**Background**

A regional education authority equips its technical colleges with mobile robots and buys by tender. It needs a four-wheel off-road robot chassis, ready to drive from the colleges' own 2.4 GHz hand-held radios, on which students mount their own equipment. It will be driven on grass, gravel and paving, over damp ground but not in rain. Between lessons it is carried by hand, often on its side, and put in a storage bay. The maker is a sheet-metal shop with a small assembly crew. Its deburring tumbler does not take large panels.

**Goals**

- Carry 9 kg on a clear, flat top of at least 200 x 150 mm.
- Climb a 10 degree slope with that load, and turn on the spot with it in short bursts.
- Drive at 0.3 to 0.6 m/s on level ground.
- Drive for a 45 minute lesson on one charge.
- Let colleges change a wheel, a motor or the battery with hand tools.

**Constraints**

- Volume: 1,000 a year, for several years.
- Price: a middle-priced product. Cost matters, but so does surviving students.
- Storage bay: 420 mm long, 360 mm wide and 180 mm high, with everything fitted.
- Mass: at most 5.5 kg without the load.
- Ground clearance: at least 40 mm.
- Wheels: the colleges' spare wheels must fit. They have a 12 mm hexagon socket and an M4 centre screw.
- Charging: from the colleges' 12.6 V, 2 A chargers with a 5.5 x 2.5 mm plug, without opening the robot.
- Accessories: room for two 12 mm panel fittings at each end, and spare holes along the sides.
- Safety: a latching emergency stop that a bystander can strike, and that cuts the drive without relying on software.

The designer's answer:

**What a turn on the spot costs**

The turn decides the drive. Steered front wheels at 30 degrees, on a wheelbase of 242 mm, still need a radius of 242/tan 30 = 419 mm, so they cannot turn on the spot. I fix all four wheels and steer by driving the two sides at different speeds. The tyres then scrub sideways, and the motors pay for it.

For loads I take a robot of about 4.95 kg plus 9 kg, so 137 N, or 34 N a wheel. The axles are 242 mm apart and the track is 261 mm, which puts each tyre 178 mm from the centre. At a friction of 0.8 a turn needs 0.8 x 34 x 121/178 x 0.065 = 1.2 N·m a wheel. The 10 degree slope asks less: 24 N of weight and about 7 N of rolling drag, shared by four wheels, make 0.5 N·m.

One motor a side with a chain between its wheels would save two motors, but each would need 2.4 N·m in a fully loaded turn, and the chain would run in grit. Two driven wheels with castors would need 1.0 N·m each on the slope even if they carried all the grip. I use four bought 12 V gear motors, 37 mm across, rated at 1 N·m with a 2.5 N·m peak. A turn with full payload is therefore short-time duty.

Geared 150:1, they turn at 67 rpm on 12 V. On the pack's 11.1 V that is 62 rpm, and 130 mm tyres make it 0.42 m/s.

**Keeping the hull off the ground**

The gearbox's shaft lies 7 mm off its middle. With the shaft at the lowest place, the gearbox's underside is at 65 + 7 - 18.5 = 53.5 mm, 2 mm above the floor panel. The other way up it would be at 39.5 mm, already under the clearance limit before any floor is added.

Opposite motors lie end to end across a 180 mm hull, with 49 mm between their tabs for the leads. Battery and driver board lie side by side between the axles. The tyres clear the walls by 10.5 mm.

The hull is 1.5 mm steel, HC300LA for the walls and DC01 for the rest. In 2 mm aluminium the panels would weigh less than half, but bend about a quarter more and cost more, and the mass limit does not ask for it. A moulded shell of this length would need a large tool for only 1,000 a year.

Six panels make the hull: two walls, a floor, a lid and two end covers. Each wall has eight flanges, and the other four panels screw onto them. Laser and press brake suit the volume. The flanges lie 0.2 mm below the panels, which leaves room for two powder coats of 0.08 mm. Each wall has fourteen clinch nuts, because 1.5 mm of sheet holds only three turns of an M3 thread.

The countersunk heads stand 0.65 mm proud. Sunk flush, they would leave a knife edge in this sheet. Lid and covers are tumbled. Floor and walls are too long for that, so a mill breaks the floor's outline and the walls' open holes by 0.3 mm.

The lid spans 155 mm between flanges. With 88 N along its middle the stress is 88 x 155/4 over a section modulus of 66 mm³, or 52 MPa, against a yield of at least 140 MPa.

The walls bear more. I estimate up to 145 MPa in the wall at a motor if a loaded turn is made on two wheels, which is about the lowest yield of DC01. Thicker flanges would run into the gearboxes, so the walls get a stronger sheet instead. HC300LA yields at 300 MPa or more, twice that stress. Its tensile strength of at most 480 MPa means about 79 HRB, and steel clinch nuts are usually listed for sheet up to 80.

**Wheels that come off with one screw**

A 6061 coupler is held on each 6 mm shaft by an M5 set screw and ends in the 12 mm hexagon that the spare wheels need. One M4 screw holds the wheel. The shaft's end stops the coupler 1 mm short of the gearbox's boss.

Four thousand wheels a year pay for moulds. The rim is ABS, with two slides in its tool for the bead grooves. The tyre is natural rubber, compression moulded round a core that comes apart through the bead. A polyurethane foam insert fills it, so there is no valve and no puncture. The beads are glued, so tyre and rim are replaced together.

Only the gearbox's own bush carries the wheel, with 34 N acting 36 mm beyond the boss. An outer bearing would need a housing on each wall. I leave it out. The bush is then the part that wears, and I do not accept it for release.

**Stopping and feeding it**

The stop is a latching 30 mm mushroom. On the lid it would reach 158 + 27 = 185 mm, over the storage height. On the upright end face it would stand 18.5 mm beyond the tyres and meet every wall first. On the 40 degree rear slope it stays under the lid's level and just inside the tyres' reach. The gauge, rocker switch, charging socket and stub aerial share that slope.

One of the stop's contacts breaks the coil of the relay that feeds the motors. The other shuts off the low sides of the motor bridges through a logic gate. Either cuts the drive without the controller.

The battery is a three-cell lithium-ion pack of 5.2 Ah. A motor gives 0.9 N·m an ampere above 0.2 A idle, so rated torque on all four takes 5.2 A. With 0.2 A for the logic, a full pack lasts 5.2/5.4 h, or 58 minutes. The controller is to hold each motor to 3 A, which is 2.5 N·m. Four of those make 12 A, under the 15 A fuse.

The pack is strapped into a 5052 aluminium tray with four lips, since the robot is often carried on its side. The varnished, four-layer FR4 board stands on 30 mm standoffs, above the walls' lower holes, and the floor has no open holes. Motor leads run along the floor, up two standoffs where they are tied, and over to keyed plugs. No cable crosses a moving joint.

**Putting it together and taking it apart**

Nuts are pressed into the walls before coating. Two motors go on each wall, with leads already soldered. The walls are screwed to the floor, then board, tray and battery go in from above. Couplers follow, then the covers, the plugs, the wheels, the lid and last the aerial.

For service, four screws open the lid, and the battery lifts out once it is unplugged and its straps are undone. To change a motor, one also unplugs it and cuts its cable tie, takes off the wheel, coupler and end cover, then undoes six screws on the outside of the wall. Those are M3 x 5 and enter the gearbox by 2.7 mm, where 3 mm is the most it allows.

**Against the brief**

- Payload of 9 kg: missed. The lid holds it, and the walls stay under their yield; whether they bear repeated turns has to be worked out at the edges of the motor holes. The gearbox bush is loaded beyond what such gearboxes are usually listed for. The motors must be bought with a ball-bearing output shaft listed for a loaded turn on two wheels, which will cost more; whether one is sold in this size is still to be checked, and its life is then to be tested.
- Flat top: met. It is 236 mm long, with 159 mm clear between screw heads. The lid has no mounting holes, so colleges drill it or use straps.
- Slope: the climb is met on torque, 0.5 of 1 N·m. Standing still on it after a stop is missed. With the motor relay open, a resistor across the motors slows the robot, but it can creep downhill. Both motors of one side must get a spring-applied brake that closes when the relay opens and holds 24 x 0.065 = 1.6 N·m at the wheel, as on rough ground one of the two may bear almost nothing; its fit in the 49 mm between opposite motors has to be worked out. The model below has neither this brake nor the ball-bearing motors under payload, and is not to be released without both.
- Turning on the spot: to be tested. It needs 1.2 N·m, over rated and under peak. The controller is to rest a side after 3 s at the 3 A limit, or after 30 s over 1.3 A, which is the current at rated torque. Its software is still to be written.
- Speed: met by calculation, 0.42 m/s unloaded and 0.47 m/s on a full charge. With 9 kg, drag takes 0.1 of the 4.4 N·m at stall, which leaves 0.41 m/s.
- Running time: 52 minutes by calculation without the brakes, to be tested. The charging diode stops the charge about 0.3 V short, which costs about a tenth of the capacity and leaves 4.7 Ah. A 45 minute lesson leaves 4.7/0.75 - 5.4 = 0.9 A to hold them open.
- Size: met, 372 x 321 x 158 mm, plus 0.65 mm for the lid's screw heads.
- Mass: to be weighed. The nominal figure is 4.42 kg, and a fuller sum of the pieces gives about 4.95 kg, which leaves 0.55 kg for brakes and bearings.
- Ground clearance: 49 mm under the screw heads. How far the loaded tyres squash is to be tested.
- Spare wheels: met at the hexagon and screw; their clearance to the walls is to be tested.
- Charging: met on plug and rating. Whether the cells still balance 0.3 V short of full is to be tested; if not, a transistor with less drop must replace the diode.
- Radio: a 2.4 GHz receiver is fitted. Whether it pairs with the colleges' own radios is to be tested. Protocols differ between makers, so the buyer must first say which one they use, and the receiver must match it.
- Panel fittings and side holes: met, with two 12.2 mm holes at each end after coating. The large side holes coat down to 11.8 mm and do not take a 12 mm fitting.
- Emergency stop: met by the circuit, to be proved on the first robot.
- Damp ground: to be tested. The hull is not sealed; if spray reaches the board through the open holes, they must get plugs.
- Hand-tool service: met. Spare motors are sold with their leads soldered on, the plug fitted and a new cable tie.
- Price: not costed. Panels, moulds, assembly and the motors with their bearings and brakes have to be priced.
- Surviving students: not shown. A drop onto one wheel has to be worked out for the 6 mm shaft and the rim, then tested.

design.py (build123d, millimetres) builds the pieces and their assembly, and ends with product, the parts list, where each made piece names the folder of its shop programs. Its other words: bodies: what moves as one, the first standing still; joins: how the copies of a body hold; joints: a tree, each at 0 in the pose drawn; holds_by: the pair that keeps a setting, or hand, or load; rolls: how it runs on the floor; cables: drawn only; order: each copy with the way it comes from, and how far; show: about six seconds of the product at work; along: threaded on before the wire is fixed; in_place: wound, tied or threaded where it sits; carries: the load of its use; yearly: how many are made in a year; spec: the ratings, loads, sizes and flows of such a product; drives: what moves each axis; tools: tool points with their payload. Part 1 of 2:

FILE: design.py
"""Four-wheel-drive robot chassis: a folded steel hull, four gear motors and four 130 mm off-road wheels. The front is at -x."""

from copy import deepcopy
from functools import cache
from math import cos, dist, radians, sin, tan

from build123d import *


# Hull
HULL_L, HULL_W, HULL_H = 355, 180, 108
CLEARANCE = 50
UPPER_SLOPE, UPPER_DROP = 40, 49
LOWER_SLOPE, LOWER_RISE = 40, 25
SHEET, BEND_R, COAT = 1.5, 1.5, 0.08
FIT = 0.2  # between the walls' flanges and the panels on them, which the two powder coats fill
FLANGE = 12.5
FLANGE_GAP = 0.5  # from each end of a flange to the wall's corner
LID_L = 176
SEAM = 0.6
CORNER_R = 1  # of the lid, floor and covers
EDGE_BREAK = 0.3  # on the floor and walls, which are too long to be tumbled like the other panels
HULL_Z = CLEARANCE + HULL_H / 2
HULL_TOP = CLEARANCE + HULL_H
FLOOR_TOP = CLEARANCE + SHEET
WALL_FLAT = 2 * SHEET + FIT + BEND_R  # from the hull's outline to where a wall's bends begin
BUTT = SHEET * tan(radians(LOWER_SLOPE / 2)) + SEAM / 2  # floor and covers stop this short of the lower corner

# Panel screws: ISO 7046 M3 x 6, whose heads stand a little proud
M3, M3_PITCH, M3_CLEAR = 3, 0.5, 3.4
SCREW_L, SCREW_HEAD, SCREW_HEAD_H, SCREW_LAND = 6, 5.5, 1.65, 0.4
COUNTERSINK = 5
COVER_HOLE = 3.6  # the coarse series, since a cover's screws stand on four faces
SCREW_PROUD = SCREW_LAND + (SCREW_HEAD - COUNTERSINK) / 2
CLINCH_HOLE, CLINCH_SHANK, CLINCH_D, CLINCH_H = 4.2, 0.9, 6.3, 1.5  # M3 self-clinching nuts in the flanges
SCREW_Y = 82.5
LID_SCREW_X, STRIP_SCREW_X = 62, 107.5
FLOOR_SCREW_X = (-138, -46, 46, 138)
FACE_Z = 91  # screws and ports of the end face
PORT_D, PORT_Y = 12.4, 40  # open, for the buyer's 12 mm fittings; 12.2 when coated

# Accessory holes of the walls: a pin hole near the edge, a large hole inside it, a small one beside that
BIG_HOLE, PIN_HOLE, SMALL_HOLE = 12, 4, 3.2
PIN_EDGE = 9.5
UPPER_PITCH, LOWER_PITCH = 72.5, 61
BIG_SHIFT, SMALL_SHIFT = (-2.5, 13), (22, 19.5)  # from the pin hole: along, inward
SLOT_L, SLOT_X = 12, 111
STATION, STATION_HOLES = (-146, 101.5), 12
CORNER_HOLES = ((-169.5, 103), (-169.5, 79.5), (150, 118), (161, 112))

# Axles
WHEELBASE, TRACK = 242, 261
TYRE_D = 130
AXLE_Z = TYRE_D / 2

# Gear motor, 37 x 58 with a 6 x 15 shaft
GEARBOX_D, GEARBOX_L, MOTOR_L = 37, 27, 58
CAN_D = 34.5
SHAFT_OFF, BOSS_D, BOSS_H, BOSS_HOLE = 7, 12, 6, 13
SHAFT_D, SHAFT_L = 6, 15
SHAFT_PLAY, SHAFT_FLAT, FLAT_L = 0.02, 5.5, 12
MOTOR_PCD, MOTOR_SCREWS, MOTOR_THREAD, MOTOR_SCREW_L = 31, 6, 3.5, 5  # the screws may enter 3 at most
LOCK_WASHER_D, LOCK_WASHER_T = 5.6, 0.8
TAB_X, TAB_L = 11, 6
MOTOR_Y = HULL_W / 2 - SHEET

# Coupler, with the 12 mm hexagon of hobby wheels
M4, M4_PITCH, M4_CORE, M4_CLEAR = 4, 0.7, 3.3, 4.5
M5, M5_CORE = 5, 4.2  # the set screw, whose point covers the whole width of the shaft's flat
COUPLER_D, COUPLER_L, BORE_DRILL, REAM_SHORT = 15, 30, 5.9, 0.4
HEX, HEX_PLAY, HEX_L, HEX_TURNED = 12, 0.1, 8, 13.4
COUPLER_THREAD, SET_SCREW_AT, SET_SCREW_L = 10, 7, 5
LEAD_IN = 0.5
WHEEL_SCREW_L, WASHER_D, WASHER_T = 10, 9, 0.8

# Rim; depths count inward from its outer face
RIM_D, RIM_W, LIP_T = 63.5, 54, 2
LIP_R, LEDGE_R, LEDGE_DEPTH = 28, 25.2, 3.5
SEAT_R, SEAT_W, RIB_R, RIB_T, BARREL_R = 29.5, 4, 31, 1.5, 27.5
PARTING_DEPTH, DRAFT, RIM_FILLET = 4.8, 1, 0.5
SPOKES, SPOKE_W, SPOKE_ROOT_W = 6, 7.4, 6
SPOKE_FACE = ((LIP_R + 0.5, 0.3), (24, 1.5), (20.5, 4), (6, 23.7))  # radius, depth
CROTCH_R, CROTCH_FILLET = 12, 3  # round the hub the spokes run into each other
SPOKE_BACK = ((LEDGE_R, PARTING_DEPTH), (22.5, 6), (9, 25.5))
KEEL = ((8.4, 23.5), (22, 4.8), (26.2, 4.6), (26.2, 8.5), (8.4, 33))  # a rib behind each spoke
KEEL_T = 2.3
HUB_R, HUB_DEPTH, WELL_D, WELL_DEPTH = 8.9, 21.5, 9.6, 29
NUT_R, NUT_AF, NUT_H, NUT_POCKET = 7.1, 2.6, 2, 4.8
WEB_T, SOCKET_L, SOCKET_AF, SOCKET_DRAFT = 3, 7, HEX + 0.1, 0.6
SOCKET_Z = RIM_W / 2 - WELL_DEPTH - WEB_T
COUPLER_Y = TRACK / 2 + SOCKET_Z - COUPLER_L
BORE_L = MOTOR_Y + BOSS_H + SHAFT_L - COUPLER_Y  # the shaft's end stops the coupler 1 short of the gearbox's boss

# Tyre; points of its half section are radius, distance from the middle
TREAD_H, TREAD_DRAFT = 3.5, 12
CROWN, SHOULDER, SIDEWALL, HEEL = (TYRE_D / 2 - TREAD_H, 0), (59.5, 17), (45.5, 29.7), (32, 27.4)
TYRE_W = 60
CARCASS_T, GLUE = 2.4, 0.05
PITCHES, LUG_FOOT_R = 18, 52.5
# Blocks of one pitch: angle of the block, radius of its foot and of its outline, then its corners (round the tyre, from the middle)
HOOK = 0, 58.5, 63, ((-1.9, 0.6), (2.3, 0.6), (0.2, 8.2), (6.2, 11.4), (4, 15.2), (-6.4, 11), (-3.2, 5.8))
BAR = 8, 60, 63.5, ((-0.6, 0.6), (3.6, 0.6), (2.5, 5.6), (-0.2, 9.2), (-4.2, 7.4), (-1.7, 4.4))
LUG = 12, LUG_FOOT_R, 60, ((1.2, 13.8), (4.6, 16.4), (0, 20.8), (2.4, 25.2), (2.6, 32), (-0.6, 32), (-1.2, 26), (-6.2, 20.4))
# Sidewall ribs, single and double in turn: corners (radius, across)
RIB_ANGLE = 3
SINGLE_RIB = ((44.5, -1.1), (53.5, -1.8), (53.5, 1.8), (44.5, 1.1))
DOUBLE_RIB = ((44.5, -3.8), (53.3, -4.6), (53.5, -2), (50, -1.7), (50, 1.7), (53.5, 2), (53.3, 4.6), (44.5, 3.8), (44.5, 1.7), (47.8, 1.7), (47.8, -1.7), (44.5, -1.7))
SPOKE_PHASE, TREAD_PHASE = 33, 16

# Battery, strapped onto a pad in a tray that stands on the floor
PACK, PACK_R, PACK_END_R, PACK_AT = (136, 56, 20), 8, 2, (-15, -40)
STRAP_W, STRAP_T, STRAP_PITCH, BUCKLE = 16, 1.5, 80, (20, 10, 3)
PACK_PLAY, TRAY_LIP_W, TRAY_LIP_H, PAD = 0.5, 40, 14, (130, 50, 2)
TRAY_POST_L, TRAY_POST_PITCH = 6, (116, 36)  # M3 self-clinching standoffs
TRAY_TOP = FLOOR_TOP + TRAY_POST_L
PACK_Z = TRAY_TOP + PAD[2]

# Standoffs that hold the board above the walls' lower holes, and the ties of the motor leads on two of them
STANDOFF_L, STANDOFF_AF, STANDOFF_THREAD = 30, 5.5, 6
TIE_W, TIE_T, TIE_HEAD, TIE_SPAN, TIE_Z = 3.6, 1.2, (6.4, 4.6, 6.2), 6.6, 72

# Driver board; places on it count from its middle
BOARD, BOARD_R, BOARD_HOLE = (160, 70, 1.6), 3, 3.2
POST_X, POST_Y, BOARD_SCREW_L = 75, 30, 6
BOARD_POSTS = [(x, y) for x in (-POST_X, 0, POST_X) for y in (-POST_Y, POST_Y)]
BOARD_AT = Vector(0, 42, FLOOR_TOP + STANDOFF_L)
# Connectors: poles, pitch, hole in the board, socket's length, width and height, height with the plug
VH = 2, 3.96, 1.7, 7.9, 8.5, 10.9, 16.5  # JST VH
XT60 = 2, 7.2, 4.5, 15.8, 8.2, 16, 24
XT30 = 2, 5, 1.8, 10.2, 5.2, 10, 18
XH3 = 3, 2.5, 0.95, 9.9, 5.8, 7, 9.8  # JST XH
XH4 = 4, 2.5, 0.95, 12.4, 5.8, 7, 9.8  # JST XH
XH5 = 5, 2.5, 0.95, 14.9, 5.8, 7, 9.8  # JST XH
PH2 = 2, 2, 0.75, 5.9, 4.5, 6, 8  # JST PH
FRONT_ROW_Y, REAR_ROW_X, BRIDGE_X, SOCKET_X = -27, 73, 51, 9  # the left side's bridge lies at -x, with a socket to either side of it
CORNERS = {"front left": (-1, -1), "front right": (-1, 1), "rear right": (1, 1), "rear left": (1, -1)}
MOTOR_SOCKETS = [(side * BRIDGE_X + end * SOCKET_X, FRONT_ROW_Y, 0) for end, side in CORNERS.values()]  # x, y, angle
BATTERY_SOCKET, SWITCH_SOCKET, CHARGE_SOCKET = (-21, FRONT_ROW_Y, 0), (11, FRONT_ROW_Y, 0), (28.5, -17, 90)
BUTTON_SOCKET, BUTTON_POLES = (REAR_ROW_X, 0, 90), (1, 2, 4, 5)  # one plug for both contacts of the stop button, with an empty pole between them
GAUGE_SOCKET, RECEIVER_SOCKET = (REAR_ROW_X, -16, 90), (REAR_ROW_X, 17.5, 90)
SOCKETS = [*[(VH, at) for at in MOTOR_SOCKETS], (XT60, BATTERY_SOCKET), (XT30, SWITCH_SOCKET), (XH3, CHARGE_SOCKET), (XH5, BUTTON_SOCKET), (PH2, GAUGE_SOCKET), (XH4, RECEIVER_SOCKET)]
SHROUD_T, SOCKET_FLOOR, PIN_L = 0.8, 2, 3.4

RECEIVER, RECEIVER_AT = (22, 33, 13), (76, -48)

# Controls on the rear slope; their places are y, and the distance up the slope from its lower edge
CONTROL_ROW, COAT_ROOM = 38, 0.2  # each cut-out is this much over its size, for the coat
GAUGE_AT, ROCKER_AT, JACK_AT = (-42, CONTROL_ROW), (19.5, CONTROL_ROW), (53, CONTROL_ROW)
STOP_AT, AERIAL_AT = (-7, 24), (69.5, 27)  # under the lid's level and inside the tyres' reach
BARB, BARB_L, CUT_PLAY = 0.6, 8, 0.3  # of the units that snap in

# Charge gauge
GAUGE_BEZEL, GAUGE_VIEW, GAUGE_BEVEL = (48, 29, 3), (36, 18), 2
GAUGE_CUT, GAUGE_DEPTH, GAUGE_WINDOW, GAUGE_PINS, GAUGE_PIN_L = (45.5, 26.5), 15, (38, 20, 1), ((-1, 0), (1, 0)), 3

# Rocker switch, 31 x 25
ROCKER_BEZEL, ROCKER_TILT = (31, 25, 2.2), 8
ROCKER_CUT, ROCKER_DEPTH, ROCKER_TABS, ROCKER_TAB = (28.5, 22), 17, ((0, 0), (10, 0)), (0.8, 6.3, 9)

# Charging jack for a 5.5 x 2.5 plug, with its tethered cap
JACK_FLANGE, JACK_FLANGE_H, CAP_D, CAP_H, CAP_RING_T = 13.8, 2, 15, 3, 1
CAP_TAB, TETHER_W, TETHER_L = (6, 7), 3.5, 12
JACK_D, JACK_PITCH, JACK_L, JACK_HOLE, JACK_NUT_AF, JACK_NUT_H = 12, 1, 14, 12.2, 14, 4.3
JACK_MOUTH, JACK_DEEP, JACK_PIN, JACK_TAGS, JACK_TAG = 6.3, 10, 2.45, ((0, -4), (0, 0)), (2.2, 0.4, 4.5)

# Emergency stop, 16 mm with a 30 mm head
STOP_D, STOP_PITCH, STOP_THREAD_L, STOP_HOLE, STOP_NUT_H, STOP_PANEL = 16, 1, 9.5, 16.2, 4, 2
STOP_COLLAR, STOP_COLLAR_H, STOP_STEM, STOP_HEAD, STOP_HEAD_H, STOP_RISE, STOP_TRAVEL = 20, 5, 13, 30, 14, 27, 4
STOP_DEPTH, STOP_BLOCK, STOP_TAB = 28, (8.8, 17.8), (2.8, 0.5, 6)
STOP_TABS = [(x, y) for x in (-STOP_BLOCK[0] / 2, STOP_BLOCK[0] / 2) for y in (-6.5, 6.5)]

# Stub aerial on an RP-SMA bulkhead socket
SMA_D, SMA_PITCH, SMA_L, SMA_HOLE, SMA_AF, SMA_NUT_H, SMA_TAIL = 6.35, 0.706, 9.5, 6.5, 8, 2, 8  # 1/4-36 UNS
AERIAL_D, AERIAL_L, AERIAL_GRIP = 9, 28, 4.5

UP = Align.CENTER, Align.CENTER, Align.MIN
DOWN = Align.CENTER, Align.CENTER, Align.MAX


def hull_outline(inset=0):
    """The hull's eight corners in side view, about its middle, anticlockwise from the lower rear one."""
    end, top = HULL_L / 2 - inset, HULL_H / 2 - inset
    low, high = inset * tan(radians(LOWER_SLOPE / 2)), inset * tan(radians(UPPER_SLOPE / 2))
    rear = [
        (HULL_L / 2 - LOWER_RISE / tan(radians(LOWER_SLOPE)) - low, -top),
        (end, LOWER_RISE - HULL_H / 2 + inset * tan(radians(45 - LOWER_SLOPE / 2))),
        (end, HULL_H / 2 - UPPER_DROP - inset * tan(radians(45 - UPPER_SLOPE / 2))),
        (HULL_L / 2 - UPPER_DROP / tan(radians(UPPER_SLOPE)) - high, top),
    ]
    return [Vector(x, z) for x, z in rear + [(-x, z) for x, z in reversed(rear)]]


def flange_roots():
    """Where each of a wall's eight flanges leaves the flat: start, end and the way out."""
    corners = hull_outline(WALL_FLAT)
    roots = []
    for a, b in zip(corners, corners[1:] + corners[:1]):
        along = (b - a).normalized()
        roots.append((a + along * FLANGE_GAP, b - along * FLANGE_GAP, Vector(along.Y, -along.X)))
    return roots


def cover_seats():
    """The rear cover's screws in side view, about the hull's middle: place and the way out."""
    foot, chin, brow, top = hull_outline()[:4]
    places = (foot + chin) / 2, Vector(HULL_L / 2, FACE_Z - HULL_Z), (brow + top) / 2, Vector(STRIP_SCREW_X, HULL_H / 2)
    return [(place, root[2]) for place, root in zip(places, flange_roots())]


def panel_seats():
    """All panel screws of one side: covers, lid, floor."""
    covers = [(Vector(end * p.X, p.Y), Vector(end * n.X, n.Y)) for end in (-1, 1) for p, n in cover_seats()]
    lid = [(Vector(end * LID_SCREW_X, HULL_H / 2), Vector(0, 1)) for end in (-1, 1)]
    return covers + lid + [(Vector(x, -HULL_H / 2), Vector(0, -1)) for x in FLOOR_SCREW_X]


def ring(centre, d, count):
    return [(centre[0] + d / 2 * cos(radians(360 * k / count)), centre[1] + d / 2 * sin(radians(360 * k / count))) for k in range(count)]


def wall_holes():
    """A wall's round holes about the hull's middle: x, height, diameter."""
    holes = [(0, AXLE_Z - HULL_Z, PIN_HOLE)]
    for way, pitch, count in ((1, UPPER_PITCH, 4), (-1, LOWER_PITCH, 2)):
        for k in range(count):
            x, z = (k - (count - 1) / 2) * pitch, way * (HULL_H / 2 - PIN_EDGE)
            holes += [(x + BIG_SHIFT[0], z - way * BIG_SHIFT[1], BIG_HOLE), (x + SMALL_SHIFT[0], z - way * SMALL_SHIFT[1], SMALL_HOLE)]
            if abs(x - SLOT_X) > SLOT_L:
                holes.append((x, z, PIN_HOLE))
    holes.append((STATION[0], STATION[1] - HULL_Z, BIG_HOLE))
    holes += [(x, z - HULL_Z, SMALL_HOLE) for x, z in (*ring(STATION, MOTOR_PCD, STATION_HOLES), *CORNER_HOLES)]
    for x in (-WHEELBASE / 2, WHEELBASE / 2):
        holes.append((x, AXLE_Z - HULL_Z, BOSS_HOLE))
        holes += [(*at, M3_CLEAR) for at in ring((x, AXLE_Z + SHAFT_OFF - HULL_Z), MOTOR_PCD, MOTOR_SCREWS)]
    return holes


def flange_section(start, end, out, height):
    """The section of a flange that is bent up from the edge start to end of a flat, at the edge's start."""
    outer = BEND_R + SHEET
    with BuildSketch(Plane(start, x_dir=out, z_dir=start - end), mode=Mode.PRIVATE) as section:
        with BuildLine():
            RadiusArc((0, 0), (outer, outer), -outer)
            Polyline((outer, outer), (outer, height), (BEND_R, height), (BEND_R, outer))
            RadiusArc((BEND_R, outer), (0, SHEET), BEND_R)
            Line((0, SHEET), (0, 0))
        make_face()
    return section.sketch


@cache
def make_right_wall():
    with BuildPart() as wall:
        with BuildSketch():
            Polygon(*hull_outline(WALL_FLAT), align=None)
            for x, z, d in wall_holes():
                with Locations((x, z)):
                    Circle(d / 2, mode=Mode.SUBTRACT)
            with Locations((SLOT_X, HULL_H / 2 - PIN_EDGE)):
                SlotOverall(SLOT_L, PIN_HOLE, mode=Mode.SUBTRACT)
        extrude(amount=SHEET)
        open_holes = [hole for hole in wall.faces().sort_by(Axis.Z)[0].inner_wires() if round(hole.bounding_box().size.X, 1) != M3_CLEAR]  # the motor screws cover theirs
        chamfer([edge for hole in open_holes for edge in hole.edges()], EDGE_BREAK)
        for start, end, out in flange_roots():
            extrude(flange_section(start, end, out, FLANGE), (end - start).length, (end - start).normalized())
        with Locations(*[Plane(place + Vector(0, 0, HULL_W / 2 - SCREW_Y), z_dir=out) for place, out in panel_seats()]):
            Cylinder(CLINCH_HOLE / 2, 3 * SHEET, align=DOWN, mode=Mode.SUBTRACT)
    return wall.part


def make_left_wall():
    with BuildPart() as wall:
        add(mirror(make_right_wall(), Plane.YZ, mode=Mode.PRIVATE))
    return wall.part


COVER_ORIGIN = Vector(HULL_L / 2, FACE_Z - HULL_Z)  # between the ports, on the outside


def cover_line(inset=0):
    """The cover's outside in side view, or its inside, from the lower edge to the seam at the lid."""
    foot, chin = hull_outline()[:2]
    edge = foot + (chin - foot).normalized() * BUTT - flange_roots()[0][2] * inset
    return [p - COVER_ORIGIN for p in (edge, *hull_outline(inset)[1:4], Vector((LID_L + SEAM) / 2, HULL_H / 2 - inset))]


def cover_screws():
    """The planes of the cover's eight countersinks, in its own coordinates."""
    return [Plane(((p - COVER_ORIGIN).X, y, (p - COVER_ORIGIN).Y), z_dir=(n.X, 0, n.Y)) for p, n in cover_seats() for y in (-SCREW_Y, SCREW_Y)]


@cache
def make_end_cover():
    outside, inside = cover_line(), cover_line(SHEET)
    with BuildPart() as cover:
        with BuildSketch(Plane.XZ):
            with BuildLine():
                FilletPolyline(*outside, radius=BEND_R + SHEET)
                FilletPolyline(*inside, radius=BEND_R)
                Line(outside[0], inside[0])
                Line(outside[-1], inside[-1])
            make_face()
        extrude(amount=HULL_W / 2, both=True)
        fillet([edge for edge in cover.edges().filter_by(GeomType.LINE) if abs(edge.length - SHEET) < 0.01], CORNER_R)
        with Locations(Plane.YZ), GridLocations(2 * PORT_Y, 0, 2, 1):
            Hole(PORT_D / 2, SHEET)
        with Locations(*cover_screws()):
            CounterSinkHole(COVER_HOLE / 2, COUNTERSINK / 2, SHEET, 90)
    return cover.part


def on_slope(at):
    """A place on the outside of a cover's upper slope, in the cover's coordinates, with y running up the slope."""
    brow, (_, _, out) = cover_line()[2], flange_roots()[2]
    slope = Plane((brow.X, 0, brow.Y), x_dir=(0, 1, 0), z_dir=(out.X, 0, out.Y))
    return slope.location * Pos(*at)


CONTROL_HOLES = [(at, d + COAT_ROOM) for at, d in ((JACK_AT, JACK_HOLE), (STOP_AT, STOP_HOLE), (AERIAL_AT, SMA_HOLE))]
CONTROL_WINDOWS = [(at, w + COAT_ROOM, h + COAT_ROOM) for at, (w, h) in ((GAUGE_AT, GAUGE_CUT), (ROCKER_AT, ROCKER_CUT))]


def make_control_cover():
    with BuildPart() as cover:
        add(make_end_cover())
        for at, d in CONTROL_HOLES:
            with Locations(on_slope(at)):
                Hole(d / 2, SHEET)
        for at, width, height in CONTROL_WINDOWS:
            with Locations(on_slope(at)):
                Box(width, height, 3 * SHEET, mode=Mode.SUBTRACT)
    return cover.part


LID_SCREWS = [(x, y) for x in (-LID_SCREW_X, LID_SCREW_X) for y in (-SCREW_Y, SCREW_Y)]


def make_lid():
    with BuildPart() as lid:
        with BuildSketch():
            RectangleRounded(LID_L - SEAM, HULL_W, CORNER_R)
        extrude(amount=-SHEET)
        with Locations(*LID_SCREWS):
            CounterSinkHole(M3_CLEAR / 2, COUNTERSINK / 2, SHEET, 90)
    return lid.part


FLOOR_L = 2 * (hull_outline()[0].X - BUTT)
POSTS = [(BOARD_AT.X + x, BOARD_AT.Y + y) for x, y in BOARD_POSTS]
TRAY_POSTS = [(i * TRAY_POST_PITCH[0] / 2, k * TRAY_POST_PITCH[1] / 2) for i in (-1, 1) for k in (-1, 1)]
TRAY_FEET = [(PACK_AT[0] + x, PACK_AT[1] + y) for x, y in TRAY_POSTS]
FLOOR_SCREWS = [(x, y) for x in FLOOR_SCREW_X for y in (-SCREW_Y, SCREW_Y)] + POSTS + TRAY_FEET
STRAPS = [(PACK_AT[0] + way * STRAP_PITCH / 2, PACK_AT[1]) for way in (-1, 1)]
TIES = [(way * POST_X, BOARD_AT.Y - POST_Y) for way in (-1, 1)]


def make_floor():  # closed, with nothing under it but screw heads
    with BuildPart() as floor:
        with BuildSketch():
            RectangleRounded(FLOOR_L, HULL_W, CORNER_R)
        extrude(amount=SHEET)
        chamfer(floor.faces().filter_by(Axis.Z).edges(), EDGE_BREAK)
        with Locations(*[Plane(at, z_dir=(0, 0, -1)) for at in FLOOR_SCREWS]):
            CounterSinkHole(M3_CLEAR / 2, COUNTERSINK / 2, SHEET, 90)
    return floor.part


TRAY_FLAT = [size + PACK_PLAY - 2 * BEND_R for size in PACK[:2]]


def tray_roots():
    """Where each of the tray's four lips leaves the flat, anticlockwise: start, end and the way out."""
    roots = []
    for out, size in zip((Vector(1, 0), Vector(0, 1), Vector(-1, 0), Vector(0, -1)), 2 * TRAY_FLAT):
        middle, half = out * size / 2, Vector(-out.Y, out.X) * TRAY_LIP_W / 2
        roots.append((middle - half, middle + half, out))
    return roots


def make_tray():  # its lips stop the battery on all four sides, and the straps pass between it and the floor
    with BuildPart() as tray:
        with BuildSketch():
            Rectangle(*TRAY_FLAT)
            with Locations(*TRAY_POSTS):
                Circle(CLINCH_HOLE / 2, mode=Mode.SUBTRACT)
        extrude(amount=SHEET)
        for start, end, out in tray_roots():
            extrude(flange_section(start, end, out, TRAY_LIP_H), TRAY_LIP_W, (end - start).normalized())
    return tray.part


def make_coupler():
    shoulder = COUPLER_L - HEX_L
    reamed = BORE_L - REAM_SHORT
    with BuildPart() as coupler:
        with BuildSketch(Plane.XZ):
            Polygon(
                (SHAFT_D / 2 + LEAD_IN, 0), (COUPLER_D / 2 - LEAD_IN, 0), (COUPLER_D / 2, LEAD_IN), (COUPLER_D / 2, shoulder),
                (HEX_TURNED / 2, shoulder), (HEX_TURNED / 2, COUPLER_L - 2 * LEAD_IN), (HEX_TURNED / 2 - 2 * LEAD_IN, COUPLER_L),
                (M4 / 2, COUPLER_L), (M4 / 2, COUPLER_L - COUPLER_THREAD), (M4_CORE / 2, COUPLER_L - COUPLER_THREAD),
                (M4_CORE / 2, BORE_L), (BORE_DRILL / 2, BORE_L), (BORE_DRILL / 2, reamed), (SHAFT_D / 2, reamed), (SHAFT_D / 2, LEAD_IN), align=None,
            )
        revolve(axis=Axis.Z)
        with BuildSketch(Plane.XY.offset(shoulder)):
            Circle(COUPLER_D)
            RegularPolygon((HEX - HEX_PLAY) / 2, 6, major_radius=False, mode=Mode.SUBTRACT)
        extrude(amount=HEX_L, mode=Mode.SUBTRACT)
        with Locations(Plane((0, 0, SET_SCREW_AT), z_dir=(0, 1, 0))):
            Cylinder(M5 / 2, COUPLER_D, align=UP, mode=Mode.SUBTRACT)  # tapped M5
    return coupler.part


def on_rim(points):
    """Radius and depth as radius and z."""
    return [(r, RIM_W / 2 - depth) for r, depth in points]


SLOPE = tan(radians(DRAFT))
RIM_GROOVE = ((RIM_D / 2, LIP_T - 0.1), (SEAT_R, LIP_T), (SEAT_R, LIP_T + SEAT_W), (RIB_R, LIP_T + SEAT_W + 0.1), (RIB_R, LIP_T + SEAT_W + RIB_T), (BARREL_R, LIP_T + SEAT_W + RIB_T + 0.3))
RIM_PARTING = LIP_T / 2  # depth at which the slides begin, from either face


@cache
def make_rim():
    socket_end = WELL_DEPTH + WEB_T + SOCKET_L
    inner_ledge = RIM_W - 2 * LEDGE_DEPTH
    root, tip, heel = SPOKE_FACE[-1][0], SPOKE_FACE[0][0], SPOKE_BACK[-1][1]
    sector = RIM_D * tan(radians(180 / SPOKES))
    with BuildPart() as facets:  # what lies over a spoke's three flat facets, half way to its neighbours
        with BuildSketch(Plane.XZ):
            Polygon(*on_rim([*SPOKE_FACE, (root, -1), (tip, -1)]), align=None)
        extrude(amount=tip, both=True)
        with BuildSketch():
            Polygon((0, 0), (RIM_D, -sector), (RIM_D, sector), align=None)
        extrude(amount=RIM_W, mode=Mode.INTERSECT)
    with BuildPart() as spokes:
        with BuildSketch(Plane.XZ.rotated((0, 0, 180 / SPOKES))):  # their back is turned, like the mould's parting
            Polygon(*on_rim([(tip - 0.2, 0), (root + 1, 0), (root + 1, heel), *reversed(SPOKE_BACK), (tip - 0.2, PARTING_DEPTH)]), align=None)
        revolve(axis=Axis.Z)
        with BuildSketch(Plane.XY.offset(RIM_W / 2 - WELL_DEPTH)) as star:
            with PolarLocations(0, SPOKES):
                Polygon((root + 1, -SPOKE_ROOT_W / 2), (RIB_R, -SPOKE_W / 2), (RIB_R, SPOKE_W / 2), (root + 1, SPOKE_ROOT_W / 2), align=None)
            Circle(CROTCH_R)
            fillet([v for v in star.vertices() if round(Vector(v).length, 2) == CROTCH_R], CROTCH_FILLET)
        extrude(amount=WELL_DEPTH, taper=DRAFT, mode=Mode.INTERSECT)
        with PolarLocations(0, SPOKES):
            add(facets.part, mode=Mode.SUBTRACT)
    with BuildPart() as keels:
        with BuildSketch(Plane.XZ.rotated((0, 0, 180 / SPOKES))):
            Polygon(*on_rim(KEEL), align=None)
        revolve(axis=Axis.Z)
        with BuildSketch(Plane.XY.offset(RIM_W / 2)):
            with PolarLocations((root + RIB_R) / 2 - 1, SPOKES):
                Rectangle(RIB_R - root, KEEL_T)
        extrude(amount=-socket_end, taper=SOCKET_DRAFT, mode=Mode.INTERSECT)
    with BuildPart() as rim:
        with BuildSketch(Plane.XZ) as section:
            Polygon(*on_rim([  # barrel with its two bead grooves
                (LEDGE_R, PARTING_DEPTH), (LEDGE_R + 0.1, LEDGE_DEPTH + 0.8), (LEDGE_R + 0.7, LEDGE_DEPTH + 0.2), (LIP_R - 0.4, LEDGE_DEPTH), (LIP_R - 0.2, 0.6), (LIP_R + 0.4, 0),
                (RIM_D / 2 - 0.5, 0), (RIM_D / 2, RIM_PARTING), *RIM_GROOVE, *[(r, RIM_W - depth) for r, depth in reversed(RIM_GROOVE)], (RIM_D / 2, RIM_W - RIM_PARTING), (RIM_D / 2 - 0.5, RIM_W),
                (LIP_R, RIM_W), (LIP_R - 0.4, RIM_W - LEDGE_DEPTH), (LEDGE_R + SLOPE * (inner_ledge - PARTING_DEPTH), inner_ledge),
            ]), align=None)
            fillet([v for v in section.vertices() if round(v.X, 2) in (SEAT_R, BARREL_R, LIP_R - 0.4)], RIM_FILLET)
            Polygon(*on_rim([  # hub with the well of the wheel screw
                (WELL_D / 2 + 0.2, HUB_DEPTH), (HUB_R, HUB_DEPTH), SPOKE_BACK[-1], (HUB_R - 0.2, socket_end), (M4_CLEAR / 2, socket_end), (M4_CLEAR / 2, WELL_DEPTH), (WELL_D / 2, WELL_DEPTH),
            ]), align=None)
        revolve(axis=Axis.Z)
        add([spokes.part, keels.part])
        with Locations((0, 0, RIM_W / 2 - HUB_DEPTH)), PolarLocations(NUT_R, SPOKES):
            Cone(NUT_POCKET / 2, NUT_POCKET / 2 + 2 * SLOPE * HUB_DEPTH, HUB_DEPTH, align=UP, mode=Mode.SUBTRACT)
        with BuildSketch(Plane.XY.offset(RIM_W / 2 - HUB_DEPTH)):
            with PolarLocations(NUT_R, SPOKES):
                RegularPolygon(NUT_AF / 2, 6, major_radius=False, rotation=30)  # dummy wheel nuts
        extrude(amount=NUT_H, taper=2 * DRAFT)
        mouth = Plane((0, 0, SOCKET_Z - SOCKET_L), x_dir=(1, 0, 0))
        with BuildSketch(mouth):
            RegularPolygon(SOCKET_AF / 2 + SOCKET_L * tan(radians(SOCKET_DRAFT)), 6, major_radius=False)
        extrude(amount=SOCKET_L, taper=SOCKET_DRAFT, mode=Mode.SUBTRACT)
        with BuildSketch(mouth):
            RegularPolygon(SOCKET_AF / 2 + LEAD_IN, 6, major_radius=False)
        extrude(amount=2 * LEAD_IN, taper=45, mode=Mode.SUBTRACT)
    return rim.part


def carcass_arcs(out=0):
    """Crown, shoulder and sidewall of half the carcass, moved outward by out: start, middle and end of each arc."""
    with BuildLine(mode=Mode.PRIVATE):
        crown = TangentArc(CROWN, SHOULDER, tangent=(0, 1))
        shoulder = TangentArc(SHOULDER, SIDEWALL, tangent=crown % 1)
        sidewall = TangentArc(SIDEWALL, HEEL, tangent=shoulder % 1)
    ends = (crown, 1), (shoulder, 1), (sidewall, 0.8 if out < 0 else 1)  # inside, the sidewall stops short, where the bead thickens
    return [[arc @ t + (arc % t).cross(Vector(0, 0, 1)) * out for t in (0, end / 2, end)] for arc, end in ends]


def tyre_section(out, inner):
    """A whole section: the carcass moved outward by out, closed toward the axis through the points of inner."""
    crown, *arcs = carcass_arcs(out)
    with BuildSketch(Plane.XZ, mode=Mode.PRIVATE) as section:
        with BuildLine():
            ThreePointArc((crown[2].X, -crown[2].Y), crown[0], crown[2])
            for way in (1, -1):
                for arc in arcs:
                    ThreePointArc(*[(p.X, way * p.Y) for p in arc])
            half = [(arcs[-1][2].X, arcs[-1][2].Y), *inner]
            Polyline(*half, *[(r, -z) for r, z in reversed(half)])
        make_face()
    return section.sketch


BEAD_OUT, BEAD_IN = RIM_W / 2 - LIP_T - GLUE, RIM_W / 2 - LIP_T - SEAT_W + GLUE
FOAM_R, FOAM_SEAT_Z = RIB_R + 0.2, RIM_W / 2 - LIP_T - SEAT_W - RIB_T - 0.5


@cache
def tyre_outside():
    """The tyre with its tread, as if it were filled."""
    with BuildPart() as tread:
        revolve(tyre_section(TREAD_H, []), Axis.Z)
        Cylinder(TYRE_D, TYRE_W, mode=Mode.INTERSECT)
    blocks = []
    for angle, foot, level, corners in (HOOK, BAR, LUG):
        with BuildPart() as block:
            with BuildSketch(Plane.YZ.offset(foot)):
                Polygon(*corners, align=None)
            extrude(amount=TYRE_D / 2 + 0.5 - foot)
            draft(block.faces().filter_by(Axis.X, reverse=True), Plane.YZ.offset(level), TREAD_DRAFT)
            add(tread.part, mode=Mode.INTERSECT)
        blocks.append((angle, block.part))
    ribs = []
    for k, corners in enumerate((DOUBLE_RIB, SINGLE_RIB)):
        with BuildPart() as rib:
            with BuildSketch(Plane.XY.offset(TYRE_W / 2)):
                Polygon(*corners, align=None)
            extrude(amount=-2 * TREAD_H)
        ribs.append((RIB_ANGLE + k * 360 / PITCHES, rib.part))
    half = [deepcopy(part).rotate(Axis.Z, angle + k * 360 / count) for count, parts in ((PITCHES, blocks), (PITCHES // 2, ribs)) for angle, part in parts for k in range(count)]
    with BuildPart() as tyre:
        revolve(tyre_section(0, [(HEEL[0], BEAD_OUT), (SEAT_R + GLUE, BEAD_OUT)]), Axis.Z)
        add(half + [deepcopy(part).rotate(Axis.X, 180) for part in half])  # the other half is the same pattern turned round
    return tyre.part


def tyre_room():
    """The air space of the tyre, out to the axis."""
    with BuildPart() as room:
        revolve(tyre_section(-CARCASS_T, [(HEEL[0] + CARCASS_T, BEAD_IN), (0, BEAD_IN)]), Axis.Z)
    return room.part


def make_tyre():
    outside, room = tyre_outside(), tyre_room()
    with BuildPart() as tyre:
        add(outside)
        add(room, mode=Mode.SUBTRACT)
    return tyre.part


def make_foam_insert():  # it fills the tyre and bears on the rim's barrel
    bore = [(FOAM_R, BEAD_IN - GLUE), (FOAM_R, FOAM_SEAT_Z), (BARREL_R + GLUE, FOAM_SEAT_Z - 1)]
    with BuildPart() as foam:
        revolve(tyre_section(-CARCASS_T - GLUE, [(HEEL[0] + CARCASS_T + 2 * GLUE, BEAD_IN - GLUE), *bore]), Axis.Z)
    return foam.part


def pins(kind, at=(0, 0, 0)):
    """The pins of a connector that stands at x, y, angle."""
    poles, pitch = kind[:2]
    return [(at[0] + (k - (poles - 1) / 2) * pitch * cos(radians(at[2])), at[1] + (k - (poles - 1) / 2) * pitch * sin(radians(at[2]))) for k in range(poles)]


def make_driver_board():
    with BuildPart() as board:
        with BuildSketch():
            RectangleRounded(BOARD[0], BOARD[1], BOARD_R)
            with Locations(*BOARD_POSTS):
                Circle(BOARD_HOLE / 2, mode=Mode.SUBTRACT)
            for kind, at in SOCKETS:
                with Locations(*pins(kind, at)):
                    Circle(kind[2] / 2, mode=Mode.SUBTRACT)
        extrude(amount=BOARD[2])
    return board.part


# Bought parts

MOTOR_HOLES = ring((0, SHAFT_OFF), MOTOR_PCD, MOTOR_SCREWS)


def make_gear_motor():
    with BuildPart() as motor:
        with Locations((0, SHAFT_OFF)):
            Cylinder(GEARBOX_D / 2, GEARBOX_L, align=DOWN)
            chamfer(motor.edges().sort_by(Axis.Z)[-1], 1)
            Cylinder(CAN_D / 2, MOTOR_L, align=DOWN)
            fillet(motor.edges().sort_by(Axis.Z)[0], 2)
        with Locations((0, SHAFT_OFF, -MOTOR_L)):
            Cylinder(5, 2.5, align=DOWN)  # rear bearing
            with GridLocations(2 * TAB_X, 0, 2, 1):
                Box(0.5, 3, TAB_L, align=DOWN)
        with Locations(*MOTOR_HOLES):
            Hole(M3 / 2, MOTOR_THREAD)
        Cylinder(BOSS_D / 2, BOSS_H, align=UP)
        Cylinder(SHAFT_D / 2 + SHAFT_PLAY, 2 * BOSS_H, mode=Mode.SUBTRACT)  # sintered bush
    return motor.part


def make_motor_shaft():
    tip = BOSS_H + SHAFT_L
    with BuildPart() as shaft:
        with Locations((0, 0, tip)):
            Cylinder((SHAFT_D - SHAFT_PLAY) / 2, tip + BOSS_H - 0.1, align=DOWN)
        chamfer(shaft.edges().sort_by(Axis.Z)[-1], LEAD_IN)
        with Locations((0, SHAFT_FLAT, tip)):
            Box(SHAFT_D, SHAFT_D, FLAT_L, align=DOWN, mode=Mode.SUBTRACT)
    return shaft.part


def cross_recess(top, span, depth):
    """The Phillips recess of a head whose top is at that height."""
    with BuildPart(mode=Mode.PRIVATE) as recess:
        with BuildSketch(Plane.XY.offset(top)):
            Rectangle(span, span / 4)
            Rectangle(span / 4, span)
        extrude(amount=-depth)
        with Locations((0, 0, top)):
            Cone(span / 5, span / 2, depth, align=DOWN, mode=Mode.INTERSECT)
    return recess.part


def make_panel_screw():
    with BuildPart() as screw:
        with BuildSketch(Plane.XZ):
            Polygon((0, 0), (0, -SCREW_L), (M3 / 2 - 0.3, -SCREW_L), (M3 / 2, 0.3 - SCREW_L), (M3 / 2, -SCREW_HEAD_H), (SCREW_HEAD / 2, -SCREW_LAND), (SCREW_HEAD / 2, 0), align=None)
        revolve(axis=Axis.Z)
        add(cross_recess(0, 3.2, 1.6), mode=Mode.SUBTRACT)
    return screw.part


def make_sems_screw(length):
    """ISO 7380 M3 with a captive spring washer, drawn pressed flat."""
    with BuildPart() as screw:
        with BuildSketch(Plane.XZ.shift_origin((0, 0, LOCK_WASHER_T))):
            with BuildLine():
                Polyline((1.3, 1.65), (0, 1.65), (0, -length), (M3 / 2 - 0.35, -length), (M3 / 2, 0.35 - length), (M3 / 2, 0), (2.85, 0), (2.85, 0.25))
                RadiusArc((2.85, 0.25), (1.3, 1.65), -3)
            make_face()
        revolve(axis=Axis.Z)
        Cylinder(LOCK_WASHER_D / 2, LOCK_WASHER_T, align=UP)
        with BuildSketch(Plane.XY.offset(LOCK_WASHER_T + 1.65)):
            RegularPolygon(1, 6, major_radius=False)
        extrude(amount=-1.1, mode=Mode.SUBTRACT)
    return screw.part


def make_wheel_screw():
    """ISO 4762 M4 with a captive ISO 7089 washer."""
    with BuildPart() as screw:
        with Locations((0, 0, WASHER_T)):
            Cylinder(3.5, M4, align=UP)
            Cylinder(M4 / 2, WHEEL_SCREW_L, align=DOWN)
        chamfer(screw.edges().filter_by(GeomType.CIRCLE).sort_by(Axis.Z)[::3], 0.4)
        Cylinder(WASHER_D / 2, WASHER_T, align=UP)
        with BuildSketch(Plane.XY.offset(WASHER_T + M4)):
            RegularPolygon(1.5, 6, major_radius=False)
        extrude(amount=-2.2, mode=Mode.SUBTRACT)
    return screw.part


def make_clinch_nut():
    with BuildPart() as nut:
        Cylinder(CLINCH_D / 2, CLINCH_H, align=UP)
        Cylinder(CLINCH_HOLE / 2, CLINCH_SHANK, align=DOWN)
        Hole(M3 / 2)
    return nut.part


def make_tray_post():
    with BuildPart() as post:
        Cylinder(CLINCH_HOLE / 2, TRAY_POST_L, align=UP)
        Hole(M3 / 2)
    return post.part


def make_set_screw():
    """ISO 4026 M5."""
    with BuildPart() as screw:
        Cylinder(M5 / 2, SET_SCREW_L, align=DOWN)
        chamfer(screw.edges().sort_by(Axis.Z)[0], 0.6)
        with BuildSketch():
            RegularPolygon(1.25, 6, major_radius=False)
        extrude(amount=-2, mode=Mode.SUBTRACT)
    return screw.part


STANDOFF_R = STANDOFF_AF / 2 / cos(radians(30))


def make_standoff():
    with BuildPart() as standoff:
        Cylinder(STANDOFF_R + 0.1, STANDOFF_L, align=UP)
        chamfer(standoff.edges().filter_by(GeomType.CIRCLE), 0.45)  # turned ends, which cut the hexagon's corners
        with BuildSketch():
            RegularPolygon(STANDOFF_R, 6, rotation=30)
        extrude(amount=STANDOFF_L, mode=Mode.INTERSECT)
        with Locations((0, 0, 0), (0, 0, STANDOFF_L - STANDOFF_THREAD)):
            Cylinder(M3 / 2, STANDOFF_THREAD, align=UP, mode=Mode.SUBTRACT)
    return standoff.part


def keyed(length, width):
    with BuildSketch(mode=Mode.PRIVATE) as outline:
        Rectangle(length, width)
        chamfer(outline.vertices().group_by(Axis.X)[0], width / 4)
    return outline.sketch


def make_socket(kind):
    hole, length, width, height = kind[2:6]
    with BuildPart() as socket:
        extrude(keyed(length, width), height)
        extrude(Pos(0, 0, SOCKET_FLOOR) * keyed(length - 2 * SHROUD_T, width - 2 * SHROUD_T), height, mode=Mode.SUBTRACT)
        with Locations(*pins(kind)):
            Cylinder(hole / 2 - 0.1, PIN_L, align=DOWN)
    return socket.part


def make_plug(kind):
    length, width, height, mated = kind[3:]
    with BuildPart() as plug:
        extrude(Pos(0, 0, SOCKET_FLOOR) * keyed(length - 2 * SHROUD_T, width - 2 * SHROUD_T), height - SOCKET_FLOOR)
        extrude(Pos(0, 0, height) * keyed(length, width), mated - height)
    return plug.part


def make_battery():
    with BuildPart() as pack:
        Box(*PACK, align=UP)
        fillet(pack.edges().filter_by(Axis.X), PACK_R)
        fillet(pack.faces().filter_by(Axis.X).edges(), PACK_END_R)
    return pack.part


def make_tray_pad():
    with BuildPart() as pad:
        with BuildSketch():
            RectangleRounded(*PAD[:2], 3)
        extrude(amount=PAD[2])
    return pad.part


def make_battery_strap():
    """Closed round the tray, the pad and the battery, whose underside is at z = 0."""
    below = PAD[2] + SHEET
    with BuildPart() as strap:
        for grow, mode in ((STRAP_T, Mode.ADD), (0, Mode.SUBTRACT)):
            with BuildSketch(Plane.YZ) as side:
                with Locations((0, (PACK[2] - below) / 2)):
                    Rectangle(PACK[1] + 2 * grow, PACK[2] + below + 2 * grow)
                fillet(side.vertices().group_by(Axis.Y)[-1], PACK_R + grow)
                fillet(side.vertices().group_by(Axis.Y)[0], (PACK[1] - TRAY_FLAT[1]) / 2 + grow)
            extrude(amount=STRAP_W / 2, both=True, mode=mode)
        with Locations((0, 0, PACK[2] + STRAP_T / 2)):
            Box(*BUCKLE, align=UP)
    return strap.part

def make_cable_tie():
    """Closed round a standoff at the origin and the four leads beside it."""
    with BuildPart() as tie:
        with BuildSketch():
            with Locations((0, -TIE_SPAN / 2)):
                SlotCenterToCenter(TIE_SPAN, 2 * (STANDOFF_R + TIE_T), rotation=90)
                SlotCenterToCenter(TIE_SPAN, 2 * STANDOFF_R, rotation=90, mode=Mode.SUBTRACT)
        extrude(amount=TIE_W / 2, both=True)
        with Locations((0, -TIE_SPAN - STANDOFF_R - TIE_HEAD[1] / 2)):
            Box(*TIE_HEAD)
    return tie.part


def make_receiver():
    with BuildPart() as receiver:
        Box(*RECEIVER, align=UP)
        fillet(receiver.edges().filter_by(Axis.Z), 2)
        chamfer(receiver.edges().group_by(Axis.Z)[-1], 0.8)
    return receiver.part


# The controls are drawn with the cover's outside at z = 0

def snap_in_case(bezel, cut, depth):
    """A bezel on a case that a barb at each end holds behind the cover."""
    end = (cut[0] - CUT_PLAY) / 2
    with BuildPart(mode=Mode.PRIVATE) as case:
        Box(*bezel, align=UP)
        fillet(case.edges().filter_by(Axis.Z), 1)
        chamfer(case.edges().group_by(Axis.Z)[-1], 0.5)
        Box(cut[0] - CUT_PLAY, cut[1] - CUT_PLAY, depth, align=DOWN)
        with BuildSketch(Plane.XZ):
            Polygon((end, -SHEET), (end, -SHEET - BARB_L), (cut[0] / 2 + BARB, -SHEET), align=None)
            mirror(about=Plane.YZ)
        extrude(amount=cut[1] / 5, both=True)
    return case.part


def make_gauge():
    with BuildPart() as gauge:
        add(snap_in_case(GAUGE_BEZEL, GAUGE_CUT, GAUGE_DEPTH))
        with BuildSketch(Plane.XY.offset(GAUGE_BEZEL[2])):
            Rectangle(*[size + 2 * GAUGE_BEVEL for size in GAUGE_VIEW])
        extrude(amount=-GAUGE_BEVEL, taper=45, mode=Mode.SUBTRACT)
        Box(*GAUGE_WINDOW, align=UP, mode=Mode.SUBTRACT)
        with Locations(*[(x, y, -GAUGE_DEPTH) for x, y in GAUGE_PINS]):
            Box(0.6, 0.6, GAUGE_PIN_L, align=DOWN)
    return gauge.part


def make_gauge_window():
    with BuildPart() as window:
        Box(*GAUGE_WINDOW, align=UP)
    return window.part


PIVOT_Z, PIVOT_D = ROCKER_BEZEL[2] / 2, 1.2
ROCKER_WELL = ROCKER_CUT[0] - 2.3, ROCKER_CUT[1] - 1.7, 5.6


def make_power_switch():
    with BuildPart() as switch:
        add(snap_in_case(ROCKER_BEZEL, ROCKER_CUT, ROCKER_DEPTH))
        with Locations((0, 0, ROCKER_BEZEL[2])):
            Box(*ROCKER_WELL[:2], ROCKER_WELL[2] + ROCKER_BEZEL[2], align=DOWN, mode=Mode.SUBTRACT)
        with Locations((0, 0, PIVOT_Z)):
            Cylinder(PIVOT_D / 2 + 0.05, ROCKER_WELL[1] + 0.9, rotation=(90, 0, 0), mode=Mode.SUBTRACT)
        with Locations(*[(x, y, -ROCKER_DEPTH) for x, y in ROCKER_TABS]):
            Box(*ROCKER_TAB, align=DOWN)
    return switch.part


def make_power_switch_rocker():
    r, dip, slope = ROCKER_WELL[0] / 2 - 0.15, PIVOT_Z + 0.3, tan(radians(ROCKER_TILT))
    with BuildPart() as level:
        with BuildSketch(Plane.XZ):
            Circle(r)
            Polygon((0, dip), (-r, dip + r * slope), (-r, -2), (r, -2), (r, dip + r * slope), align=None, mode=Mode.INTERSECT)
        extrude(amount=ROCKER_WELL[1] / 2 - 0.15, both=True)
        Cylinder(PIVOT_D / 2, ROCKER_WELL[1] + 0.8, rotation=(90, 0, 0))
        on, off = [Plane(Location((way * 0.55 * r, 0, dip + 0.55 * r * slope), (0, -way * ROCKER_TILT, 0))) for way in (1, -1)]
        with BuildSketch(on):
            Rectangle(0.4 * r, 0.6)
        with BuildSketch(off):
            Circle(0.2 * r)
            Circle(0.2 * r - 0.5, mode=Mode.SUBTRACT)
        extrude(amount=-0.2, mode=Mode.SUBTRACT)
    with BuildPart() as rocker:
        with Locations(Location((0, 0, PIVOT_Z), (0, -ROCKER_TILT, 0))):
            add(level.part)
    return rocker.part


JACK_TOP = CAP_RING_T + JACK_FLANGE_H


def make_charging_jack():
    with BuildPart() as jack:
        with Locations((0, 0, CAP_RING_T)):
            Cylinder(JACK_FLANGE / 2, JACK_FLANGE_H, align=UP)
            Cylinder(JACK_D / 2, JACK_L, align=DOWN)
        with Locations((0, 0, JACK_TOP)):
            Hole(JACK_MOUTH / 2, JACK_DEEP)
        with Locations((0, 0, JACK_TOP - JACK_DEEP)):
            Cylinder(JACK_PIN / 2, JACK_DEEP - 1, align=UP)
        with Locations(*[(x, y, CAP_RING_T - JACK_L) for x, y in JACK_TAGS]):
            Box(*JACK_TAG, align=DOWN)
    return jack.part


def make_jack_cap():
    """A ring under the jack's flange, a tether, and the cap with its stopper and pull tab."""
    top = JACK_TOP + CAP_H
    with BuildPart() as cap:
        with BuildSketch(Plane.YZ):
            with Locations((-TETHER_L / 2, top / 2)):
                SlotCenterToCenter(TETHER_L, top)
                SlotCenterToCenter(TETHER_L, top - 2 * CAP_RING_T, mode=Mode.SUBTRACT)
        extrude(amount=TETHER_W / 2, both=True)
        Cylinder(JACK_FLANGE / 2, top, align=UP, mode=Mode.SUBTRACT)
        with BuildSketch():
            Circle(CAP_D / 2)
            Circle(JACK_D / 2, mode=Mode.SUBTRACT)
        extrude(amount=CAP_RING_T)
        with Locations((0, 0, JACK_TOP)):
            Cylinder(CAP_D / 2, CAP_H, align=UP)
            Cylinder(JACK_MOUTH / 2, CAP_H, align=DOWN)
            Cylinder(JACK_PIN / 2 + 0.2, CAP_H, align=DOWN, mode=Mode.SUBTRACT)
        with BuildSketch(Plane.XY.offset(top)):
            with Locations((0, CAP_D / 2)):
                RectangleRounded(CAP_TAB[0], 2 * CAP_TAB[1], 1.5)
        extrude(amount=-CAP_H / 2)
    return cap.part


def make_panel_nut(across, d, height):
    with BuildPart() as nut:
        with BuildSketch():
            RegularPolygon(across / 2, 6, major_radius=False, rotation=30)
            Circle(d / 2, mode=Mode.SUBTRACT)
        extrude(amount=height)
    return nut.part


def make_stop_button():
    with BuildPart() as body:
        Cylinder(STOP_COLLAR / 2, STOP_COLLAR_H, align=UP)
        fillet(body.edges().group_by(Axis.Z)[-1], 1.2)
        Cylinder(STOP_D / 2, STOP_THREAD_L, align=DOWN)
        with Locations((0, 0, STOP_COLLAR_H)):
            Hole(STOP_STEM / 2 + 0.15, STOP_TRAVEL + 1)
    return body.part


def make_stop_button_cap():
    with BuildPart() as head:
        with Locations((0, 0, STOP_RISE)):
            Cylinder(STOP_HEAD / 2, STOP_HEAD_H, align=DOWN)
            fillet(head.edges().group_by(Axis.Z)[-1], STOP_HEAD_H / 2)
            fillet(head.edges().group_by(Axis.Z)[0], 1.5)
            Cylinder(STOP_STEM / 2, STOP_RISE - STOP_COLLAR_H + 1, align=DOWN)
    return head.part


def make_stop_button_nut():
    with BuildPart() as nut:
        with BuildSketch(Plane.XY.offset(-STOP_PANEL)):
            Circle(STOP_COLLAR / 2)
            Circle(STOP_D / 2, mode=Mode.SUBTRACT)
            with PolarLocations(STOP_COLLAR / 2, 12):
                Circle(1, mode=Mode.SUBTRACT)
        extrude(amount=-STOP_NUT_H)
    return nut.part


def make_stop_button_contacts():
    with BuildPart() as contacts:
        with BuildSketch(Plane.XY.offset(-STOP_THREAD_L)):
            RectangleRounded(STOP_COLLAR, STOP_COLLAR, 2)
        extrude(amount=-6)  # the coupling on the body's end
        with Locations((0, 0, -STOP_THREAD_L)), GridLocations(STOP_BLOCK[0], 0, 2, 1):
            Box(STOP_BLOCK[0] - 0.3, STOP_BLOCK[1], STOP_DEPTH - STOP_THREAD_L, align=DOWN)
        with Locations(*[(x, y, -STOP_DEPTH) for x, y in STOP_TABS]):
            Box(*STOP_TAB, align=DOWN)
    return contacts.part


def make_aerial_socket():
    with BuildPart() as socket:
        with BuildSketch(Plane.XY.offset(-SHEET)):
            RegularPolygon(SMA_AF / 2, 6, major_radius=False, rotation=30)
        extrude(amount=-SMA_NUT_H)
        with Locations((0, 0, -SHEET)):
            Cylinder(SMA_D / 2, SMA_L, align=UP)
            Cylinder(SMA_D / 4, SMA_TAIL, align=DOWN)  # the crimp on its coaxial lead
    return socket.part


def make_aerial():
    with BuildPart() as aerial:
        with BuildSketch(Plane.XZ) as section:
            Polygon((0, AERIAL_GRIP), (SMA_D / 2, AERIAL_GRIP), (SMA_D / 2, 0), (AERIAL_D / 2, 0), (AERIAL_D / 2, AERIAL_L / 3), (AERIAL_D / 2 - 1, AERIAL_L), (0, AERIAL_L), align=None)
            fillet(section.vertices().group_by(Axis.Y)[-1].sort_by(Axis.X)[-1], 2)
        revolve(axis=Axis.Z)
    return aerial.part


# Places

def on_axles(y, turn=0):
    """A place on each of the four axles, y from the middle, with z pointing outward."""
    return [Pos(end * WHEELBASE / 2, side * y, AXLE_Z) * Rot(0, 0, 90 + 90 * side) * Rot(90, 0, 0) * Rot(0, 0, turn) for end, side in CORNERS.values()]


def on_board(at):
    return Pos(BOARD_AT) * Pos(at[0], at[1], BOARD[2]) * Rot(0, 0, at[2])


COVERS = [Rot(0, 0, turn) * Pos(HULL_L / 2, 0, FACE_Z) for turn in (180, 0)]
GAUGE, ROCKER, JACK, STOP, AERIAL = [COVERS[1] * on_slope(at) for at in (GAUGE_AT, ROCKER_AT, JACK_AT, STOP_AT, AERIAL_AT)]
COVER_SCREW_PLACES = [cover * seat.location * Pos(0, 0, SCREW_PROUD) for cover in COVERS for seat in cover_screws()]
CLINCH_PLACES = [Plane((p.X, side * SCREW_Y, HULL_Z + p.Y), z_dir=(-n.X, 0, -n.Y)).offset(2 * SHEET + FIT).location for side in (-1, 1) for p, n in panel_seats()]
SET_SCREW_PLACES = [place * Pos(0, SHAFT_FLAT - SHAFT_D / 2 + SET_SCREW_L, SET_SCREW_AT) * Rot(-90, 0, 0) for place in on_axles(COUPLER_Y, SPOKE_PHASE)]

if __name__ == "__main__":
    coupler, rim, tyre, foam = make_coupler(), make_rim(), make_tyre(), make_foam_insert()
    motor, shaft, standoff, tray_post = make_gear_motor(), make_motor_shaft(), make_standoff(), make_tray_post()
    panel_screw, motor_screw, board_screw = make_panel_screw(), make_sems_screw(MOTOR_SCREW_L), make_sems_screw(BOARD_SCREW_L)
    set_screw, wheel_screw, clinch_nut = make_set_screw(), make_wheel_screw(), make_clinch_nut()
    strap, tie = make_battery_strap(), make_cable_tie()
    motor_socket, motor_plug = make_socket(VH), make_plug(VH)
    assembly = Compound(children=[
        Location((0, 0, CLEARANCE)) * make_floor(),  # Floor-1
        Location((0, -HULL_W / 2, HULL_Z)) * Rot(0, 0, 180) * Rot(90, 0, 0) * make_left_wall(),  # Left wall-1
        Location((0, HULL_W / 2, HULL_Z), (90, 0, 0)) * make_right_wall(),  # Right wall-1
        *[place * clinch_nut for place in CLINCH_PLACES],  # Clinch nut
        COVERS[0] * make_end_cover(),  # End cover-1
        COVERS[1] * make_control_cover(),  # Control cover-1
        Location((0, 0, HULL_TOP)) * make_lid(),  # Lid-1
        *[place * panel_screw for place in COVER_SCREW_PLACES],  # Panel screw
        *[Location((x, y, HULL_TOP + SCREW_PROUD)) * panel_screw for x, y in LID_SCREWS],  # Panel screw
        *[Location((x, y, CLEARANCE - SCREW_PROUD), (180, 0, 0)) * panel_screw for x, y in FLOOR_SCREWS],  # Panel screw
        *[place * motor for place in on_axles(MOTOR_Y)],  # Gear motor
        *[place * shaft for place in on_axles(MOTOR_Y, SPOKE_PHASE)],  # Motor shaft
        *[place * Pos(x, y) * motor_screw for place in on_axles(HULL_W / 2) for x, y in MOTOR_HOLES],  # Motor screw
        *[place * coupler for place in on_axles(COUPLER_Y, SPOKE_PHASE)],  # Coupler
        *[place * set_screw for place in SET_SCREW_PLACES],  # Set screw
        *[place * rim for place in on_axles(TRACK / 2, SPOKE_PHASE)],  # Rim
        *[place * tyre for place in on_axles(TRACK / 2, TREAD_PHASE)],  # Tyre
        *[place * foam for place in on_axles(TRACK / 2)],  # Foam insert
        *[place * wheel_screw for place in on_axles(TRACK / 2 + SOCKET_Z + WEB_T)],  # Wheel screw
        *[Location((x, y, FLOOR_TOP)) * standoff for x, y in POSTS],  # Standoff
        *[Location((x, y, BOARD_AT.Z + BOARD[2])) * board_screw for x, y in POSTS],  # Board screw
        Location(BOARD_AT) * make_driver_board(),  # Driver board-1
        *[on_board(at) * motor_socket for at in MOTOR_SOCKETS],  # Motor socket
        *[on_board(at) * motor_plug for at in MOTOR_SOCKETS],  # Motor plug
        on_board(BATTERY_SOCKET) * make_socket(XT60),  # Battery socket-1
        on_board(BATTERY_SOCKET) * make_plug(XT60),  # Battery plug-1
        on_board(SWITCH_SOCKET) * make_socket(XT30),  # Switch socket-1
        on_board(SWITCH_SOCKET) * make_plug(XT30),  # Switch plug-1
        on_board(CHARGE_SOCKET) * make_socket(XH3),  # Charge socket-1
        on_board(CHARGE_SOCKET) * make_plug(XH3),  # Charge plug-1
        on_board(GAUGE_SOCKET) * make_socket(PH2),  # Gauge socket-1
        on_board(GAUGE_SOCKET) * make_plug(PH2),  # Gauge plug-1
        on_board(BUTTON_SOCKET) * make_socket(XH5),  # Button socket-1
        on_board(BUTTON_SOCKET) * make_plug(XH5),  # Button plug-1
        on_board(RECEIVER_SOCKET) * make_socket(XH4),  # Receiver socket-1
        on_board(RECEIVER_SOCKET) * make_plug(XH4),  # Receiver plug-1
        Location((*PACK_AT, TRAY_TOP - SHEET)) * make_tray(),  # Tray-1
        *[Location((x, y, TRAY_TOP), (180, 0, 0)) * tray_post for x, y in TRAY_FEET],  # Tray post
        Location((*PACK_AT, TRAY_TOP)) * make_tray_pad(),  # Tray pad-1
        Location((*PACK_AT, PACK_Z)) * make_battery(),  # Battery-1
        *[Location((x, y, PACK_Z)) * strap for x, y in STRAPS],  # Battery strap
        *[Location((x, y, TIE_Z)) * tie for x, y in TIES],  # Cable tie
        Location((*RECEIVER_AT, FLOOR_TOP)) * make_receiver(),  # Receiver-1
        GAUGE * make_gauge(),  # Gauge-1
        GAUGE * make_gauge_window(),  # Gauge window-1
        ROCKER * make_power_switch(),  # Power switch-1
        ROCKER * Location((0, 0, PIVOT_Z), (0, 2 * ROCKER_TILT, 0)) * Pos(0, 0, -PIVOT_Z) * make_power_switch_rocker(),  # Power switch rocker-1
        JACK * make_charging_jack(),  # Charging jack-1
        JACK * make_jack_cap(),  # Jack cap-1
        JACK * Pos(0, 0, -SHEET - JACK_NUT_H) * make_panel_nut(JACK_NUT_AF, JACK_D, JACK_NUT_H),  # Jack nut-1
        STOP * make_stop_button(),  # Stop button-1
